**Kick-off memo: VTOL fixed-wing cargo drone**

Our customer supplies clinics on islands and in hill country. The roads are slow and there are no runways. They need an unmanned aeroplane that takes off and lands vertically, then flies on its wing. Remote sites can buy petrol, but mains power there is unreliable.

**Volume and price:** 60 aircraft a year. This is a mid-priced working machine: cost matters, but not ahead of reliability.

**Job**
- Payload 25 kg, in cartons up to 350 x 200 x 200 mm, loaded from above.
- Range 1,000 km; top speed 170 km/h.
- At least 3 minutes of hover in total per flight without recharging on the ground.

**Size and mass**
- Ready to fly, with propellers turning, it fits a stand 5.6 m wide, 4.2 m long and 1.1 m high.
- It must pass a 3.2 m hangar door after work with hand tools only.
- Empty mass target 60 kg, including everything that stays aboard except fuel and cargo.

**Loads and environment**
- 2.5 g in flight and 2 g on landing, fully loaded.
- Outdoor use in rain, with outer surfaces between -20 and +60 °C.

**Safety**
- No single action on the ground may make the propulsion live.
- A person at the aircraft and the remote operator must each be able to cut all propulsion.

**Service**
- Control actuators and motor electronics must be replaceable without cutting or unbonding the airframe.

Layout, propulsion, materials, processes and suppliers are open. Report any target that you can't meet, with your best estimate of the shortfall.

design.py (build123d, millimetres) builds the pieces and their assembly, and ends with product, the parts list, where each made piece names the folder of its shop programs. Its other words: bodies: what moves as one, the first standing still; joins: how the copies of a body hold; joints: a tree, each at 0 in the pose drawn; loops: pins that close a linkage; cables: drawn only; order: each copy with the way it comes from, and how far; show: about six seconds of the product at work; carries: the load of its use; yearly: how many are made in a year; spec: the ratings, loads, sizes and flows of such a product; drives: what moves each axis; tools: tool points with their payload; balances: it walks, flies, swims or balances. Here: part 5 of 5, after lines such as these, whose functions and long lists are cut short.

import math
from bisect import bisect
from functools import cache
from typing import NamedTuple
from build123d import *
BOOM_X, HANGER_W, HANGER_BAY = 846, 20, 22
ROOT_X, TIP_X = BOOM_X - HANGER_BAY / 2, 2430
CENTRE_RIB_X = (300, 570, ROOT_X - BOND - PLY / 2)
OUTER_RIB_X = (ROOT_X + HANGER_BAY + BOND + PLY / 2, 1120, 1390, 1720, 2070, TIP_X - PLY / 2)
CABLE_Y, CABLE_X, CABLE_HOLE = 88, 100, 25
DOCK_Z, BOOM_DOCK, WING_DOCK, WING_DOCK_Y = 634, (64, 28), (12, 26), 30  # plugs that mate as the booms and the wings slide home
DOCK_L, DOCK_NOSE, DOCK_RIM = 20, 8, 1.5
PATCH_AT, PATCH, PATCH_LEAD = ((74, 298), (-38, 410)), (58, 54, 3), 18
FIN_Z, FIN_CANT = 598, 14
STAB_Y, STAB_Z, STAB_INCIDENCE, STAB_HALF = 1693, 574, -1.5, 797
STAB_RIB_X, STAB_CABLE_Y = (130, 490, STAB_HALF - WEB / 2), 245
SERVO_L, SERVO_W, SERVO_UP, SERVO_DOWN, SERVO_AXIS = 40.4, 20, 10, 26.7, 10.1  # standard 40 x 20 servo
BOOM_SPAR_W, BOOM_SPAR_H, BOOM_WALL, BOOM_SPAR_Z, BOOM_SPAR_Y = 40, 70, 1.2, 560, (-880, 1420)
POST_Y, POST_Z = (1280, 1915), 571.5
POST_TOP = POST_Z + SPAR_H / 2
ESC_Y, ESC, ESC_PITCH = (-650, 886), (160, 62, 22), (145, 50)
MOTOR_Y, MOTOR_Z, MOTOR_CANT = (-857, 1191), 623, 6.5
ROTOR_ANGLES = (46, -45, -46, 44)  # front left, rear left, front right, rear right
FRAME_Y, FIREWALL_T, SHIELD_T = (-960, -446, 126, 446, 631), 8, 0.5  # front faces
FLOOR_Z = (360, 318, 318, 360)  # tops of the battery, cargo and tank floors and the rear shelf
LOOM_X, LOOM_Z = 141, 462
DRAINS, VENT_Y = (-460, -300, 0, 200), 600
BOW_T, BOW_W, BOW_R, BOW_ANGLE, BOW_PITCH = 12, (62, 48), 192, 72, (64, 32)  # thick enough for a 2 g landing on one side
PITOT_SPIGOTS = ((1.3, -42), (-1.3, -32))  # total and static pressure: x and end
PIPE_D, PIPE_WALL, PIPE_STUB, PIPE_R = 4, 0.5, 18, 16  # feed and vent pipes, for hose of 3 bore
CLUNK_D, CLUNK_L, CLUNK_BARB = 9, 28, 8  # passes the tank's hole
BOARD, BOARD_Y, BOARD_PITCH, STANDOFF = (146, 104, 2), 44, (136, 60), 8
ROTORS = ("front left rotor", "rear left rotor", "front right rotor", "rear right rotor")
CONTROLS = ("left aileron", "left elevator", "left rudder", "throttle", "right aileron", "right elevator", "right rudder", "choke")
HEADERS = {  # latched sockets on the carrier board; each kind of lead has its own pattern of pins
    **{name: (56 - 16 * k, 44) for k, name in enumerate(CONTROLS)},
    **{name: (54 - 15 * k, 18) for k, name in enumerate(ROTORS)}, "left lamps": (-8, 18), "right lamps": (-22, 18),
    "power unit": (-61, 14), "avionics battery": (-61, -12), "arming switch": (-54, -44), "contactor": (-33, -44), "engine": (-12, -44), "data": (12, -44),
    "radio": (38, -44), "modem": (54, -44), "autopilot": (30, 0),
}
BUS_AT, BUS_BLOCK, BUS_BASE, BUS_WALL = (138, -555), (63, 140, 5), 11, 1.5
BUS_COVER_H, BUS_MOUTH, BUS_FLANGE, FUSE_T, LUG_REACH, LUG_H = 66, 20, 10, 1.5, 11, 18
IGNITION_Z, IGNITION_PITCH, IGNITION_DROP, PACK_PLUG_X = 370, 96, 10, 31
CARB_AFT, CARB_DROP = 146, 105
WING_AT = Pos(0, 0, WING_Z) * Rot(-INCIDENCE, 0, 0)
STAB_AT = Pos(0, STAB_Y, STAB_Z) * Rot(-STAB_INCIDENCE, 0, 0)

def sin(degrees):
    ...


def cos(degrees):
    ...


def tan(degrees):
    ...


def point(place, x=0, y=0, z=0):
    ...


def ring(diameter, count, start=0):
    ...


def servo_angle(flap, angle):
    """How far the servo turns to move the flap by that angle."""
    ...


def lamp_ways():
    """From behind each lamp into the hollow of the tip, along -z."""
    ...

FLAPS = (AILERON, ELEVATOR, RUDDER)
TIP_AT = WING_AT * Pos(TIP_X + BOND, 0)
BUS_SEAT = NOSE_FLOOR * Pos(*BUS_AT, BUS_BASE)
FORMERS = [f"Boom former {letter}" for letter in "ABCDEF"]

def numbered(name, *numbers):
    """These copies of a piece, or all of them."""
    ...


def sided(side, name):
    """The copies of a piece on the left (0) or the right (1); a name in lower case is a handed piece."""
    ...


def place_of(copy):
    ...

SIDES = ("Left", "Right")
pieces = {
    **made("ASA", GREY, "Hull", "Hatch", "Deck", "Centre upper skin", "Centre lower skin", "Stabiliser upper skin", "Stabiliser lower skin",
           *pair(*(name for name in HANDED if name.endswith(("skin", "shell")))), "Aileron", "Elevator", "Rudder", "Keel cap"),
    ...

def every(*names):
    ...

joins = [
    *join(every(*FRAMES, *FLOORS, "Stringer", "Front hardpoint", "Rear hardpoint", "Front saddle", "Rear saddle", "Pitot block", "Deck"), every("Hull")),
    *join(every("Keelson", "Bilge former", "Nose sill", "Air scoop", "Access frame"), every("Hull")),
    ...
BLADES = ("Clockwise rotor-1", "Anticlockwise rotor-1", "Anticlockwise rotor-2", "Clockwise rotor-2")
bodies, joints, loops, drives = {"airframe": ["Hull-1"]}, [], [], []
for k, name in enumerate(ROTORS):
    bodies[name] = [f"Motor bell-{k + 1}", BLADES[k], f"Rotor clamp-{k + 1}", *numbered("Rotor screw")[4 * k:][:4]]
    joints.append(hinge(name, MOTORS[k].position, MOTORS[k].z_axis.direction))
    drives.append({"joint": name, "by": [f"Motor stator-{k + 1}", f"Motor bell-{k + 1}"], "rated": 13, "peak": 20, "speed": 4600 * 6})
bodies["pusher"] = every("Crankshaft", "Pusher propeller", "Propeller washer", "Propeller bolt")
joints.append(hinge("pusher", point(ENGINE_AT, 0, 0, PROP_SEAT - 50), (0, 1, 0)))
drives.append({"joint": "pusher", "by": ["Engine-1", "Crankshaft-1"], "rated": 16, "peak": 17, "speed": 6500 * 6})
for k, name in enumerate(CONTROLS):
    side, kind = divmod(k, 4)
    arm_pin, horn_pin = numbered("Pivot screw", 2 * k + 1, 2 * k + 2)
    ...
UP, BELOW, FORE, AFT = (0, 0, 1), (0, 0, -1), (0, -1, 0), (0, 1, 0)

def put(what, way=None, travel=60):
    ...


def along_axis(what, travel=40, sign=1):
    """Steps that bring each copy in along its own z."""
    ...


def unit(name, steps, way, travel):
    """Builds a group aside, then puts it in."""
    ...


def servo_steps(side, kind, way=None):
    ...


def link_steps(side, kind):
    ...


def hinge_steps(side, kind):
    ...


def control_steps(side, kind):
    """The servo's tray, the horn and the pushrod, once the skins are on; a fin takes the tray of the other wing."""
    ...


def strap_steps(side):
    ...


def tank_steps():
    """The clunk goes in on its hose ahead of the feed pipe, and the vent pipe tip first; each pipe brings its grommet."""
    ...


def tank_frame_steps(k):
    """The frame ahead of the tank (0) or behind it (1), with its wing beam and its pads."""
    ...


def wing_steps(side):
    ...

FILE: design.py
def boom_steps(side):
    def of(name):
        return sided(side, name)

    hand, out = SIDES[side].lower(), Vector(1 - 2 * side, 0, 0)
    fin = Plane(place_of(of("fin inner skin")[0]))
    motors = [step for k in (0, 1) for step in unit(ROTORS[2 * side + k] + " motor", [
        put([of("Motor mount")[k]]), *along_axis([of("Lead sleeve")[k]]), put([of("Motor stator")[k], of("Motor bell")[k]], UP),
        *along_axis(of("Motor screw")[4 * k:][:4])], UP, 80)]
    shells = [{"put": of(f"{end} {face} shell"), "path": [list(out * s * 34), [0, 0, -5], list(out * s * 80)]}
              for end in ("fore", "aft") for face, s in (("inner", -1), ("outer", 1))]
    equipment = [  # goes into the closed boom, and comes out the same way
        *motors, *along_axis(of("Spar screw")[:4], 120),
        {"put": of("Motor controller"), "path": [list(out * (BOOM_SPAR_W / 2 - BOOM_WALL - ESC[2] / 2)), [0, 0, -100]]},
        *along_axis(of("Controller screw")), put(of("Fore boom cover") + of("Aft boom cover"), BELOW), *along_axis(of("Belly screw"))]
    return unit(f"{hand} boom", [
        put(of("Boom spar")), *(put(of(name), FORE, 850) for name in FORMERS[2::-1]), *(put(of(name), AFT, 850) for name in FORMERS[3:5]),
        put(of("Main doubler"), FORE, 1150), put(of("Rear doubler"), AFT, 1150), put(of("Mount doubler")[:1], FORE), put(of("Mount doubler")[1:], AFT, 300),
        *along_axis(of("Rivet nut")[:4]), put(of("Main hanger") + of("Rear hanger"), UP),
        *along_axis(of("Spar screw")[4:], 100),  # left slack, and tightened through the belly once the joiners have lined the hangers up
        *(put(of(name), UP) for name in ("Spar grommet", "Plug stand", "Boom plug")),
        *unit(f"{hand} tail post", [
            put(of("tail post")), put(of("Tail sleeve") + of("Post core"), FORE, 160), put(of("Post bush"), out), put(of(FORMERS[5]), AFT, 400)], AFT, 160),
        *along_axis(of("Post nut") + of("Post washer") + of("Rivet nut")[4:]), *along_axis(of("Post bolt"), 60), put(of("fin root"), UP), *along_axis(of("Fin screw")),
        put(of("keel inner skin"), -out), put(of("Tail receptacle"), -out), put(of("keel outer skin"), out), put(of("Keel cap"), BELOW),
        *unit(f"{hand} fin", [
            put(of("fin inner skin")), put(of("fin servo frame"), -fin.z_dir),
            *unit(f"{hand} rudder hinge", [put(of("Rudder web")), *hinge_steps(side, 2)], -fin.z_dir, 60),
            put(of("fin outer skin"), -fin.z_dir), put(of("Fin cap"), UP), *control_steps(side, 2)],
            (fin.x_dir * out.X + fin.y_dir * 1.5).normalized(), 60),
        *shells, *equipment], out, 700) + along_axis(of("Boom bolt"), 76) + along_axis(of("Boom nut"), 20)


LEFT, RIGHT = (1, 0, 0), (-1, 0, 0)
order = [
    put(every("Hull")), put(every("Front hardpoint", "Rear hardpoint"), UP, 200), put(every("Nut plate"), UP, 200), *along_axis(every("Bow nut"), 200),
    put(every("Air scoop"), BELOW),
    *unit("pitot seat", [put(every("Pitot block")), *along_axis(every("Pitot insert"))], UP, 100),
    put(every("Front saddle", "Rear saddle"), BELOW), put(every("Front bow", "Rear bow"), BELOW), *along_axis(every("Bow bolt"), 60),
    *(put(sided(side, "Foot"), (s * cos(BOW_ANGLE), 0, -sin(BOW_ANGLE)), 30) for side, s in enumerate((1, -1))),
    *unit("pod frame", [
        put(every("Cargo floor")), put(every("Bilge former"), BELOW), put(every("Keelson"), BELOW),
        *(put(every(name), FORE) for name in ("Cargo frame", "Battery floor", "Nose frame")),
        *tank_frame_steps(0), put(every("Tank floor"), AFT),
        *tank_steps(), *tank_frame_steps(1), put(every("Rear shelf"), AFT),
        *unit("firewall", [
            put(every("Firewall")), put(every("Heat shield"), AFT), put(every("Tee nut")[-2:], FORE),
            *along_axis(every("Engine isolator", "Firewall grommet", "Ignition unit")), *along_axis(every("Firewall washer") + every("Floor screw")[-2:]),
            *along_axis(every("Isolator washer")[:4]), *along_axis(every("Firewall screw"))], AFT, 80),
        put(["Stringer-1"], LEFT), put(["Stringer-2"], RIGHT), put(every("Nose sill"), FORE), put(["Sill seal-1"], LEFT), put(["Sill seal-2"], RIGHT),
        put(every("Tee nut")[:-2] + every("Rangefinder"), BELOW), put(every("Battery fence", "Tray damper"), UP), put(every("Fence pad"), UP),
        *along_axis(every("Damper washer")[:4]), *along_axis(every("Damper screw")), {"put": every("Lashing strap"), "in_place": "threaded"}], UP, 250),
    {"put": every("Access frame"), "path": [[25, 0, 0], [0, 0, 300]]}, put(every("Flow meter"), UP, 300), put(every("Fuel valve"), FORE),
    *along_axis(every("Arming switch", "Filler valve")), *along_axis(every("Panel nut")),
    *unit("distribution", [
        put(every("Bus base")), *(put(every(name), UP) for name in ("Terminal nut", "Block washer", "Bus block", "Bus bar", "Cable lug", "Branch fuse", "Terminal washer")),
        *along_axis(every("Terminal screw")), put(every("Bus cover"), UP), *along_axis(every("Panel screw")[4:])], UP, 350),
    put(every("Charger fuse", "Contactor", "Precharge unit", "Avionics battery", "Main fuse", "Power unit"), UP, 350),
    *along_axis(every("Floor screw")[4:-2], 120),
    *unit("avionics", [
        put(every("Avionics tray")), put(every("Standoff"), UP), *along_axis(every("Standoff nut")),
        put(every("Carrier board"), UP), *along_axis(every("Board screw")),
        put(every("Autopilot", "Telemetry radio", "Cellular modem", "Airspeed sensor"), UP)], UP, 300),
    *along_axis(every("Damper washer")[4:]), *along_axis(every("Tray screw")), put(every("Hatch hoop"), UP), put(every("Deck"), UP, 260),
    put(every("Hoop seal"), FORE), put(every("Access panel"), RIGHT), *along_axis(every("Panel screw")[:4]),
    *unit("power plant", [
        put(every("Engine", "Crankshaft", "Carburettor lever", "Plug cap")),
        *unit("engine mount", [put(every("Engine plate")), put(every("Servo bracket"), AFT), *along_axis(every("Bracket screw")),
                               *servo_steps(0, 3), *servo_steps(1, 3)], FORE, 120),
        *along_axis(every("Engine screw")), *link_steps(0, 3), *link_steps(1, 3)], AFT, 60),
    *along_axis(every("Isolator washer")[4:], 25), *along_axis(every("Isolator screw"), 25),
    *unit("centre wing", [
        put(every("Centre spar")), *(put(sided(side, name), way, 850) for side, way in enumerate((LEFT, RIGHT)) for name in ("Saddle rib", "Centre rib", "Root rib")),
        *along_axis(every("Boom receptacle", "Wing receptacle")),
        put(every("Main joiner", "Rear joiner"), LEFT, 2300), *along_axis(every("Joiner pin"), 110),
        *along_axis(every("Centre stiffener")), put(every("Centre nose tube"), FORE),
        put(every("Centre web"), AFT), *along_axis(every("Centre lower skin"), 100, -1), *along_axis(every("Centre upper skin"), 100)], LEFT, 1700),
    {"put": numbered("Wing bolt", 1, 2), "path": [[0, 0, -40], [0, -260, 0], [0, 0, 250]]},
    *along_axis(numbered("Wing bolt", 3, 4), 380), put(every("Patch antenna"), UP),
    *boom_steps(0),
    *unit("stabiliser", [
        put(["Stabiliser rib-1"]), put(every("Stabiliser tube"), LEFT, 1000), put(numbered("Stabiliser rib", 2, 3), LEFT, 400),
        put(sided(1, "Stabiliser rib"), RIGHT, 750), *along_axis(every("Tube plug"), 40, -1), put(every("Elevator web"), AFT),
        *along_axis(every("Stabiliser stiffener")), put(every("Stabiliser nose tube"), FORE),
        *hinge_steps(0, 1), *hinge_steps(1, 1),
        *unit("stabiliser lower skin", [put(every("Stabiliser lower skin")), put(numbered("Servo bay ring", 2, 4), UP)], -STAB_AT.z_axis.direction, 60),
        *along_axis(every("Stabiliser upper skin"), 60), put(every("Left tail fairing"), LEFT), put(every("Right tail fairing"), RIGHT),
        *along_axis(every("Tail plug"), 40, -1), *control_steps(0, 1), *control_steps(1, 1)], RIGHT, 100),
    *boom_steps(1), *along_axis(every("Stabiliser screw"), 60), *wing_steps(0), *wing_steps(1), *along_axis(every("Wing lock screw")),
    put(every("Antenna base"), UP), *along_axis(every("Antenna insert")), put(every("GNSS antenna"), UP), *along_axis(every("Antenna screw")),
    *along_axis(BLADES, 60), put(every("Pusher propeller"), AFT), *along_axis(every("Rotor clamp", "Propeller washer")),
    *along_axis(every("Rotor screw", "Propeller bolt"), 60), *along_axis(every("Pitot tube"), 60),
    put(["Lift battery-1"], UP, 350), put(["Lift battery-2"], UP, 350), *strap_steps(0), *strap_steps(1),
    *along_axis(numbered("Floor screw", 1, 2, 3, 4), 200), put(every("Hatch block", "Pack plug"), UP), *along_axis(every("Hatch insert")),
    put(every("Hatch"), UP, 260), *along_axis(every("Hatch screw")),
]


# ---------------------------------------------------------------- cables and hoses
# Rails
#   88.8 V, 290 A in hover, 480 A for seconds: two 12S packs in series, each on a plug > 400 A fuse > contactor > bus bars > a 125 A fuse for each controller
#     the precharge relay first fills the controllers through 33 ohm (3 A); the contactor closes once the power unit reports the bus at the packs' voltage
#   88.8 V, 7 A: bus bars > charger fuse > power unit, which starts the engine and then recharges the packs at 450 W
#   8.4 V main, 25 A and 30 A more from the 2S pack: power unit (J1), 2S pack (J2, fuse, diodes) > a fuse of its own for each servo (8 A), lamp line, link and the ignition
#   8.4 V core, 3 A each: the autopilot and the contactor each have a diode from either source and a fuse of their own, so they outlive a short on the main rail
#   5 V, three regulators of 2 A: autopilot and its sensors; radio, engine sensors and the autopilot's second input; modem
# Stop circuit
#   contactor and ignition each need their pole of the key (J3) and their own output of the autopilot, which its I/O processor holds through a restart
#   so the key alone makes nothing live, the engine runs with the rotors dead, and both are armed and cut from the ground station; the key cuts both too
# Drives and sensors
#   each lift motor: three 10 mm2 phase leads and an index lead to its 150 A controller, which has two such leads from the bus and a throttle and CAN lead from the board
#   each of the eight servos: one three-core lead from its socket on the board
#   CAN: the packs report charge, current and temperature, the controllers speed; the power unit takes the start command
#   engine lead: ignition, fuel valve, flow meter, engine speed and head temperature; contactor lead: both coils and the auxiliary contact
#   satellite receiver, rangefinder, airspeed sensor, radio, modem: one lead each to the autopilot; patch antennas: coaxial leads
#   heading: from the compass in the satellite receiver, far from the lift current; the autopilot's own compasses are switched off
#   starter-generator: one three-core lead to the power unit; spark plugs: four leads from the ignition unit
# Hoses are wired on to the tank's pipes and the clunk; the wire is left off
# Each wing, boom and the stabiliser is wired before it is closed; the centre wing's tails are stowed in its nose until it is bolted on.

def cable(d, colour, *spots):
    spots = [Vector(spot) for spot in spots]
    legs = [(b - a).normalized() for a, b in zip(spots, spots[1:])]
    lengths = [(b - a).length for a, b in zip(spots, spots[1:])]
    ways = [legs[0], *((a * p + b * q).normalized() for a, b, p, q in zip(legs, legs[1:], lengths, lengths[1:])), legs[-1]]
    return {"d": d, "finish": f"{colour} rubber", "through": [["airframe", list(spot), list(way)] for spot, way in zip(spots, ways)]}


def bent(d, *corners):
    """Spots along a heavy lead that rounds each corner on a radius of three diameters."""
    corners = [Vector(corner) for corner in corners]
    edges, last = [], corners[0]
    for before, corner, after in zip(corners, corners[1:], corners[2:]):
        a, b = (corner - before).normalized(), (after - corner).normalized()
        reach = 3 * d * tan(a.get_angle(b) / 2)
        edges += [Edge.make_line(last, corner - a * reach), Edge.make_tangent_arc(corner - a * reach, a, corner + b * reach)]
        last = corner + b * reach
    path = Wire([*edges, Edge.make_line(last, corners[-1])])
    count = round(path.length / (1.5 * d))
    return [path @ (k / count) for k in range(count + 1)]


def main_lead(colour, *corners):
    return cable(10, colour, *bent(10, *corners))


def cores(colours, *spots):
    """A lead of 0.75 mm2 thin-wall cores, side by side."""
    shifts = [Vector(0.8, -0.8, 0.8) * (k - (len(colours) - 1) / 2) for k in range(len(colours))]
    return [cable(1.4, colour, *(Vector(spot) + shift for spot in spots)) for colour, shift in zip(colours, shifts)]


def on(copy, x=0, y=0, z=0):
    return point(place_of(copy), x, y, z)


def plug(copy, x, y, z, rise=22):
    """Out of a socket or off a terminal, straight up."""
    return [on(copy, x, y, z), on(copy, x, y, z + rise)]


def header(name):
    return plug("Carrier board-1", *HEADERS[name], BOARD[2], 45)


def flipped(side, spots):
    return [Vector(v.X * (1 - 2 * side), v.Y, v.Z) for v in map(Vector, spots)]


def into_wing(u, v):
    """From the battery bay along the cargo bay's left wall into the wing's nose; u, v: the lane in the loom."""
    return [(112 + u, -470, 510 + v), (118 + u, -410, 510 + v), (148 + u, -320, 500 + v), (142 + u, -40, 500 + v), (112 + u, 66 - v, 540),
            (CABLE_X + u, CABLE_Y - v, 596), (CABLE_X + u, CABLE_Y - v, 618), (CABLE_X + 34, CABLE_Y - v, 638 - u),
            (CENTRE_RIB_X[0], CABLE_Y - v, DOCK_Z - u), (ROOT_X - 120, CABLE_Y - v, DOCK_Z - u)]


def to_boom(u, v):
    return [*into_wing(u, v), on("Boom receptacle-1", -v, -u, -DOCK_L)]


def to_outer_wing(u, v):
    return [*into_wing(u, v), *(on("Wing receptacle-1", 0, v, -DOCK_L - reach) for reach in (20, 0))]


def outboard(v):
    return [*(on("Wing plug-1", 0, v, DOCK_L + reach) for reach in (10, 40)), *((x, 100 - v, 636) for x in OUTER_RIB_X[1:4])]


def into_boom(u, v):
    """From under the boom's plug down through the grommet."""
    return [(BOOM_X - u, CABLE_Y - v, z) for z in (DOCK_Z - BOOM_DOCK[1] / 2, 602, 586)]


def to_controller(d, end, u, v):
    way, z, top = 2 * end - 1, BOOM_SPAR_Z + 2 * u, into_boom(u, v)[0]
    return [*bent(d, top, (*top[:2], z), (BOOM_X - 6, CABLE_Y + 80 * way, z)), (BOOM_X - 6, ESC_Y[end] - way * ESC[0] / 2, z)]


def to_tail(u, v):
    z = POST_Z + u / 4
    return [*into_boom(u, v), (BOOM_X + 11, CABLE_Y + 50, z), (BOOM_X + 11, 1100, z), (BOOM_X + 11, 1220, z), (BOOM_X + 2, POST_Y[0] - 5, z), (BOOM_X + 2, POST_Y[1], z)]


def from_lug(k, lane):
    """Off a lug, aft under the roof of the bus cover, and up through its mouth; lane: x from the middle of the block."""
    mouth = point(BUS_SEAT, lane, (BUS_BLOCK[1] + BUS_MOUTH) / 2 + 1, BUS_COVER_H + 20)
    lug, knee = plug(f"Cable lug-{k}", 0, LUG_REACH, LUG_H, 20)
    return [lug, knee, (mouth.X, mouth.Y, knee.Z), mouth]


def to_feed(k, reach):
    """From so far ahead of it, in through the front of the bus cover to a lug of the first row."""
    lug, knee = plug(f"Cable lug-{k}", 0, LUG_REACH, LUG_H, 30.2)
    return [knee - Vector(0, reach, 0), knee, lug]


def to_engine_bay(u, v):
    return [(112 + u, -470, 480 + v), (118 + u, -410, 478 + v), (150 + u, -320, LOOM_Z + v), (LOOM_X + u, 100, LOOM_Z + v), (LOOM_X + u, 466, LOOM_Z + v)]


def servo_lead(k):
    return [on(f"Servo case-{k}", SERVO_AXIS - SERVO_L - reach, 0, 6 - SERVO_DOWN) for reach in (14, 0)]


def lamp_lead(k):
    return [*(point(TIP_AT * lamp_ways()[k], z=z) for z in (-38, -20, -6)), on(f"Lamp-{k + 1}", 0, 0, -6)]


def side_cables(side):
    def run(d, colour, start, spots):
        return cable(d, colour, *start, *flipped(side, spots))

    def signal(name, first, *further, colours=("black", "red", "white")):
        """From its socket on the board, then on from each connector."""
        leads = [[*header(name), *flipped(side, [(108, -735, 475), (108, -620, 490), *first])], *(flipped(side, spots) for spots in further)]
        return [core for spots in leads for core in cores(colours, *spots)]

    runs = []
    for end in (0, 1):
        way, motor, k = 2 * end - 1, f"Motor mount-{end + 1}", 2 * side + end
        for pole, (colour, lug) in enumerate((("black", 2), ("red", 9))):
            lane = 6.4 * pole - 3.2, -4 * way
            *start, mouth = from_lug(lug + k, 6.2 * (4 * pole + k) - 22)
            loom = flipped(side, to_boom(*lane))
            start += [(mouth.X, mouth.Y, loom[0].Z), loom[0]] if side else [mouth]  # the right boom's leads cross behind the packs
            runs += [cable(6, colour, *bent(6, *start, *loom[1:3]), *loom[3:]), run(6, colour, [], to_controller(6, end, *lane))]
        runs += [run(3, "grey", header(ROTORS[k]), [(108, -735, 475), (108, -620, 490), *to_boom(0, -8.6 * way)]), run(3, "grey", [], to_controller(3, end, 0, -8.6 * way))]
        for d, colour, (x, y) in (*((6, "black", at) for at in ring(7, 3)), (2, "grey", (-5.5, 0))):  # three phases and the index
            runs.append(run(d, colour, [], [(BOOM_X - 7 + x / 2, ESC_Y[end] + way * ESC[0] / 2, BOOM_SPAR_Z + 2 * y), (BOOM_X - 4 + x, MOTOR_Y[end] - 40 * way, 566 + y),
                                            on(motor, x, y, -38), on(motor, x, y, 0)]))
    aileron, elevator, rudder, carburettor = CONTROLS[4 * side:][:4]
    runs += [
        *signal(aileron, to_outer_wing(-7, -4), [*outboard(-4), *(point(WING_AT, *at) for at in ((1830, 134, -8), (1845, 166, -8), (1870, 225, 10))), *servo_lead(1)]),
        *signal(elevator, to_boom(8, 0), [*to_tail(6.8, 0), *(on("Tail receptacle-1", x, 0, -DOCK_L - reach) for x, reach in ((10, 10), (0, 6), (0, 0)))],
                [*plug("Tail plug-1", 0, 0, DOCK_L, 4), point(STAB_AT, STAB_HALF - 30, 232), point(STAB_AT, STAB_RIB_X[1] - 10, 216), *servo_lead(2)]),
        *signal(rudder, to_boom(-8, 0), [*to_tail(-6.8, 0), (BOOM_X + 2, POST_Y[1] + 29, POST_TOP - 2), (BOOM_X + 1, POST_Y[1] + 31, FIN_Z + 15), *servo_lead(3)]),
        *signal(carburettor, [*to_engine_bay(3.5, 2), (94, 600, 501), (91, 626, 500), (91, 644, 500), (90, 664, 498), (70, 684, 452),
                              (12, 684, 440), (7, 688, 420), *servo_lead(4)[1:]]),
        *signal(f"{SIDES[side].lower()} lamps", to_outer_wing(-7, 3), [*outboard(3), (OUTER_RIB_X[4], 102, 636), point(WING_AT, TIP_X - 12, 110, 14),
                                                                        point(WING_AT, TIP_X + 6, 110, 16), *lamp_lead(0)], colours=("black", "red")),
        *cores(("black", "red"), *flipped(side, [*lamp_lead(0)[::-1], *lamp_lead(1)])),
    ]
    for k in (0, 1):
        cap = flipped(side, [on(f"Plug cap-{2 * side + k + 1}", 0, 0, 8)])[0]
        x, y, z = 20 + 10 * k, on("Ignition unit-1", z=26).Y, IGNITION_Z - IGNITION_DROP
        runs.append(run(4, "black", [], [(x, y, z), (x + 4, y + 20, z + 4), (100, 700, 420 - 6 * k), (cap.X - 14, cap.Y - 14, 478), cap - Vector(0, 0, 26), cap - Vector(0, 0, 7)]))
    runs.append(run(2.5, "brown", plug(("Cellular modem-1", "Telemetry radio-1")[side], 0, -15, (16, 14)[side], 50),
                    [(108, -735, 480), *into_wing(8, 6)[:7], *(point(WING_AT, CABLE_X, y, z) for y, z in ((112, -4), (140, -9.8), (165, -9), (200, -6.5), (240, 12))),
                     *[point(WING_AT, 78, 290, 14), point(WING_AT, 36, 300, 14), point(WING_AT, 36, 338, 22), point(WING_AT, 37, 356, 34)] * side,
                     *flipped(side, [on(f"Patch antenna-{side + 1}", 0, y - PATCH_LEAD, z) for y, z in ((-8, -8), (0, 0))])]))
    return runs


ENGINE_SPLICE = (-112, 540, 470)  # the engine lead branches here
cables = [
    *side_cables(0), *side_cables(1),
    main_lead("red", *plug("Pack plug-1", 0, -9, 18, 45), on("Main fuse-1", 0, -70, 100), on("Main fuse-1", 0, -70, 24), on("Main fuse-1", 0, -38, 24)),
    main_lead("red", on("Main fuse-1", 0, 38, 24), on("Main fuse-1", 0, 54, 24), on("Contactor-1", 0, -48, 62), on("Contactor-1", 0, -19, 62)),
    main_lead("red", on("Contactor-1", 8 * cos(20), 11 + 8 * sin(20), 62), *to_feed(7, 55)),
    main_lead("blue", *plug("Pack plug-1", 0, 9, 18, 32), *plug("Pack plug-2", 0, -9, 18, 32)[::-1]),
    main_lead("black", *plug("Pack plug-2", 0, 9, 18, 50), (115, -661, 558), *to_feed(1, 62)),
    cable(3, "red", *plug("Precharge unit-1", -12, 0, 21, 50), *plug("Contactor-1", 6, -11, 68, 10)[::-1]),
    cable(3, "red", *plug("Precharge unit-1", -8, 0, 21, 60), *plug("Contactor-1", -6, 11, 68, 16)[::-1]),
    cable(3, "black", *bent(3, *from_lug(6, -8), (110, -462, 488), (80, -462, 488)), (-100, -462, 488), *plug("Power unit-1", -3, 12, 87)[::-1]),
    cable(3, "red", *bent(3, *from_lug(8, 8), (160, -560, 462)), *plug("Charger fuse-1", 0, 15, 16, 70)[::-1]),
    cable(3, "red", *plug("Charger fuse-1", 0, -15, 16, 90), (120, -480, 484), (90, -462, 484), (-100, -462, 484), *plug("Power unit-1", 3, 12, 87)[::-1]),
    cable(6, "red", *bent(6, *header("power unit"), (-118, -720, 465), *plug("Power unit-1", 0, -36, 87)[::-1])),
    cable(6, "red", *bent(6, *header("avionics battery"), (-112, -770, 435), *plug("Avionics battery-1", 0, -55, 26)[::-1])),
    cable(3, "grey", *header("data"), (-112, -720, 480), *plug("Power unit-1", -3, -12, 87, 30)[::-1]),
    cable(3, "grey", *plug("Power unit-1", 3, -12, 87, 60), *plug("Pack plug-2", -6, 0, 18, 14)[::-1]),
    cable(3, "grey", *plug("Pack plug-2", 6, 0, 18, 14), *plug("Pack plug-1", -6, 0, 18, 14)[::-1]),
    cable(4, "red", *header("arming switch"), on("Arming switch-1", 0, 0, -55), on("Arming switch-1", 0, 0, -26)),
    cable(3, "red", *header("contactor"), (102, -720, 450), *plug("Contactor-1", -15, 0, 54)[::-1]),
    cable(3, "red", *header("contactor"), (110, -770, 440), *plug("Precharge unit-1", 10, 0, 21)[::-1]),
    cable(5, "red", *header("engine"), *flipped(1, [(108, -735, 470), *to_engine_bay(-2, -2)]), ENGINE_SPLICE),
    cable(3, "red", ENGINE_SPLICE, (-100, 590, 450), on("Fuel valve-1", z=-18) + Vector(0, 0, 12)),
    cable(2.5, "grey", ENGINE_SPLICE, (-96, 545, 440), *plug("Flow meter-1", 0, 0, 19)[::-1]),
    cable(3, "red", ENGINE_SPLICE, (-88, 606, 496), (-86.5, 626, 498), (-86.5, 644, 498), (-86, 668, 480), (-70, 690, 380), *plug("Ignition unit-1", IGNITION_DROP + 8, 0, 23)[::-1]),
    cable(3, "grey", ENGINE_SPLICE, (-88, 606, 502), (-86.5, 626, 502), (-86.5, 644, 502), (-86, 668, 502), on("Engine-1", -72, 8, 30), on("Engine-1", -48, 0, 32)),
    cable(6, "black", *bent(6, *plug("Power unit-1", 0, 36, 87), (-100, -456, 476), (80, -456, 476), (112, -440, 477), *to_engine_bay(-2, -1)[1:3]),
          *to_engine_bay(-2, -1)[3:], (90, 590, 496), (86.2, 626, 500), (86.2, 644, 500), (86, 668, 500), on("Engine-1", 72, 8, 30), on("Engine-1", 48, 0, 32)),
    cable(6, "grey", *bent(6, *header("autopilot"), *plug("Autopilot-1", -15, 14, 19)[::-1])),
    cable(3, "red", *header("radio"), *plug("Telemetry radio-1", 3, 18, 11)[::-1]),
    cable(3, "red", *header("modem"), *plug("Cellular modem-1", 3, 18, 13)[::-1]),
    cable(2.5, "grey", *plug("Telemetry radio-1", -3, 18, 11), *plug("Autopilot-1", -18, -14, 19)[::-1]),
    cable(2.5, "grey", *plug("Cellular modem-1", -3, 18, 13), *plug("Autopilot-1", 18, -14, 19)[::-1]),
    cable(2.5, "grey", *plug("Airspeed sensor-1", 8, 0, 9), *plug("Autopilot-1", 12, -14, 19)[::-1]),
    cable(2.5, "grey", on("Rangefinder-1", 0, 17, 15), (0, -770, 338), (40, -835, 366), (92, -840, 367), (98, -845, 400), *plug("Autopilot-1", 12, 14, 19)[::-1]),
    cable(2.5, "grey", *plug("Autopilot-1", 18, 14, 19, 50), (108, -735, 480), *to_outer_wing(-5, 8)),
    cable(2.5, "grey", *outboard(8), (OUTER_RIB_X[4] + 20, 98, 636), point(WING_AT, 2200, 134, -7), point(WING_AT, 2215, 166, -6.5), point(WING_AT, 2250, 215, 10),
          on("GNSS antenna-1", 0, -20, -26), on("GNSS antenna-1", 0, 0, -12), on("GNSS antenna-1")),
    *(cable(2.5, "white", on("Pitot tube-1", x, 0, end), on("Pitot tube-1", x, 0, -56), (4 * x - 8, -950, 402), on("Airspeed sensor-1", 4 * x - 8, -10, 7))
      for x, end in PITOT_SPIGOTS),
    cable(6, "yellow", *bent(6, on("Feed pipe-1", PIPE_STUB), on("Feed pipe-1", PIPE_STUB + 20), *(on("Flow meter-1", 0, y, 11) for y in (-41, -20)))),
    cable(6, "yellow", *bent(6, *(on("Flow meter-1", 0, y, 11) for y in (20, 36)), on("Fuel valve-1", z=-64), on("Fuel valve-1", z=-48))),
    cable(8, "orange", on("Fuel valve-1", z=24), (-80, 690, 392), (-20, 770, 378), on("Engine-1", 0, CARB_DROP + 16, CARB_AFT)),  # in a fire sleeve
    cable(6, "yellow", *bent(6, *(on("Feed pipe-1", -PIPE_STUB - reach) for reach in (0, 50)), *plug("Fuel clunk-1", 0, 0, CLUNK_L + CLUNK_BARB, 30)[::-1])),
    cable(6, "yellow", on("Tank nipple-1", 0, 0, 16), (50, 500, 480), on("Filler valve-1", 0, 0, -50), on("Filler valve-1", 0, 0, -24)),
    cable(6, "yellow", on("Vent pipe-1", 0, PIPE_STUB), (0, 520, 595), (0, VENT_Y, 480), (0, VENT_Y, 380), (0, VENT_Y, 305)),
]


# ---------------------------------------------------------------- the product

def spun(turns, parked=False):
    """Parked, the blades lie along the booms."""
    return {name: sense * 360 * turns + (90 - angle) * parked for name, sense, angle in zip(ROTORS, (-1, 1, 1, -1), ROTOR_ANGLES)}


def steered(roll, pitch, yaw):
    angles = {"left aileron": roll, "right aileron": -roll, "left elevator": pitch, "right elevator": pitch, "left rudder": yaw, "right rudder": -yaw}
    return {f"{name} servo": servo_angle(FLAPS[CONTROLS.index(name) % 4], angle) for name, angle in angles.items()}


product = {
    "name": "Hybrid VTOL cargo drone",
    "yearly": 60,
    "pieces": pieces,
    "bodies": bodies,
    "joins": joins,
    "joints": joints,
    "loops": loops,
    "drives": drives,
    "tools": [{"on": "Cargo floor-1", "at": [0, (FRAME_Y[1] + FRAME_Y[2]) / 2, FLOOR_Z[1]], "payload_kg": 25}],
    "carries": [{"on": ["Cargo floor-1"], "newtons": 250}],
    "balances": True,
    "cables": cables,
    "order": order,
    "show": [
        {"move": {"choke servo": 35, "throttle servo": -30, "pusher": -360}, "seconds": 0.6},
        {"move": {**spun(4), "choke servo": -35, "pusher": -1080}, "seconds": 1.8, "steady": True},
        {"move": {**spun(7, parked=True), "throttle servo": 35, "pusher": -2520}, "seconds": 1.4, "steady": True},
        {"move": {**steered(20, 25, 30), "pusher": -3600}, "seconds": 0.9, "steady": True},
        {"move": {**steered(-20, -20, -30), "pusher": -5040}, "seconds": 1.2, "steady": True},
        {"move": {**steered(0, 0, 0), "throttle servo": 0, "choke servo": 0, "pusher": -5760}, "seconds": 0.6, "steady": True},
    ],
    # Ratings with 15 kg of fuel and 25 kg of cargo: 284 N a rotor in hover and 400 N at most, 170 km/h, 2.5 g in flight, 2 g on landing.
    "spec": {"size": [5000, 3640, 805], "grams": 60000, "volts": 88.8,
             "flows": [{"of": "petrol", "bar": 0.1, "in": list(on("Tank nipple-1", z=15)), "out": list(on("Feed pipe-1", PIPE_STUB - 1)), "bore": 2}],
             "loads": [{"on": copy, "newtons": 400, "way": UP} for copy in numbered("Motor stator", 1, 2)]},
}
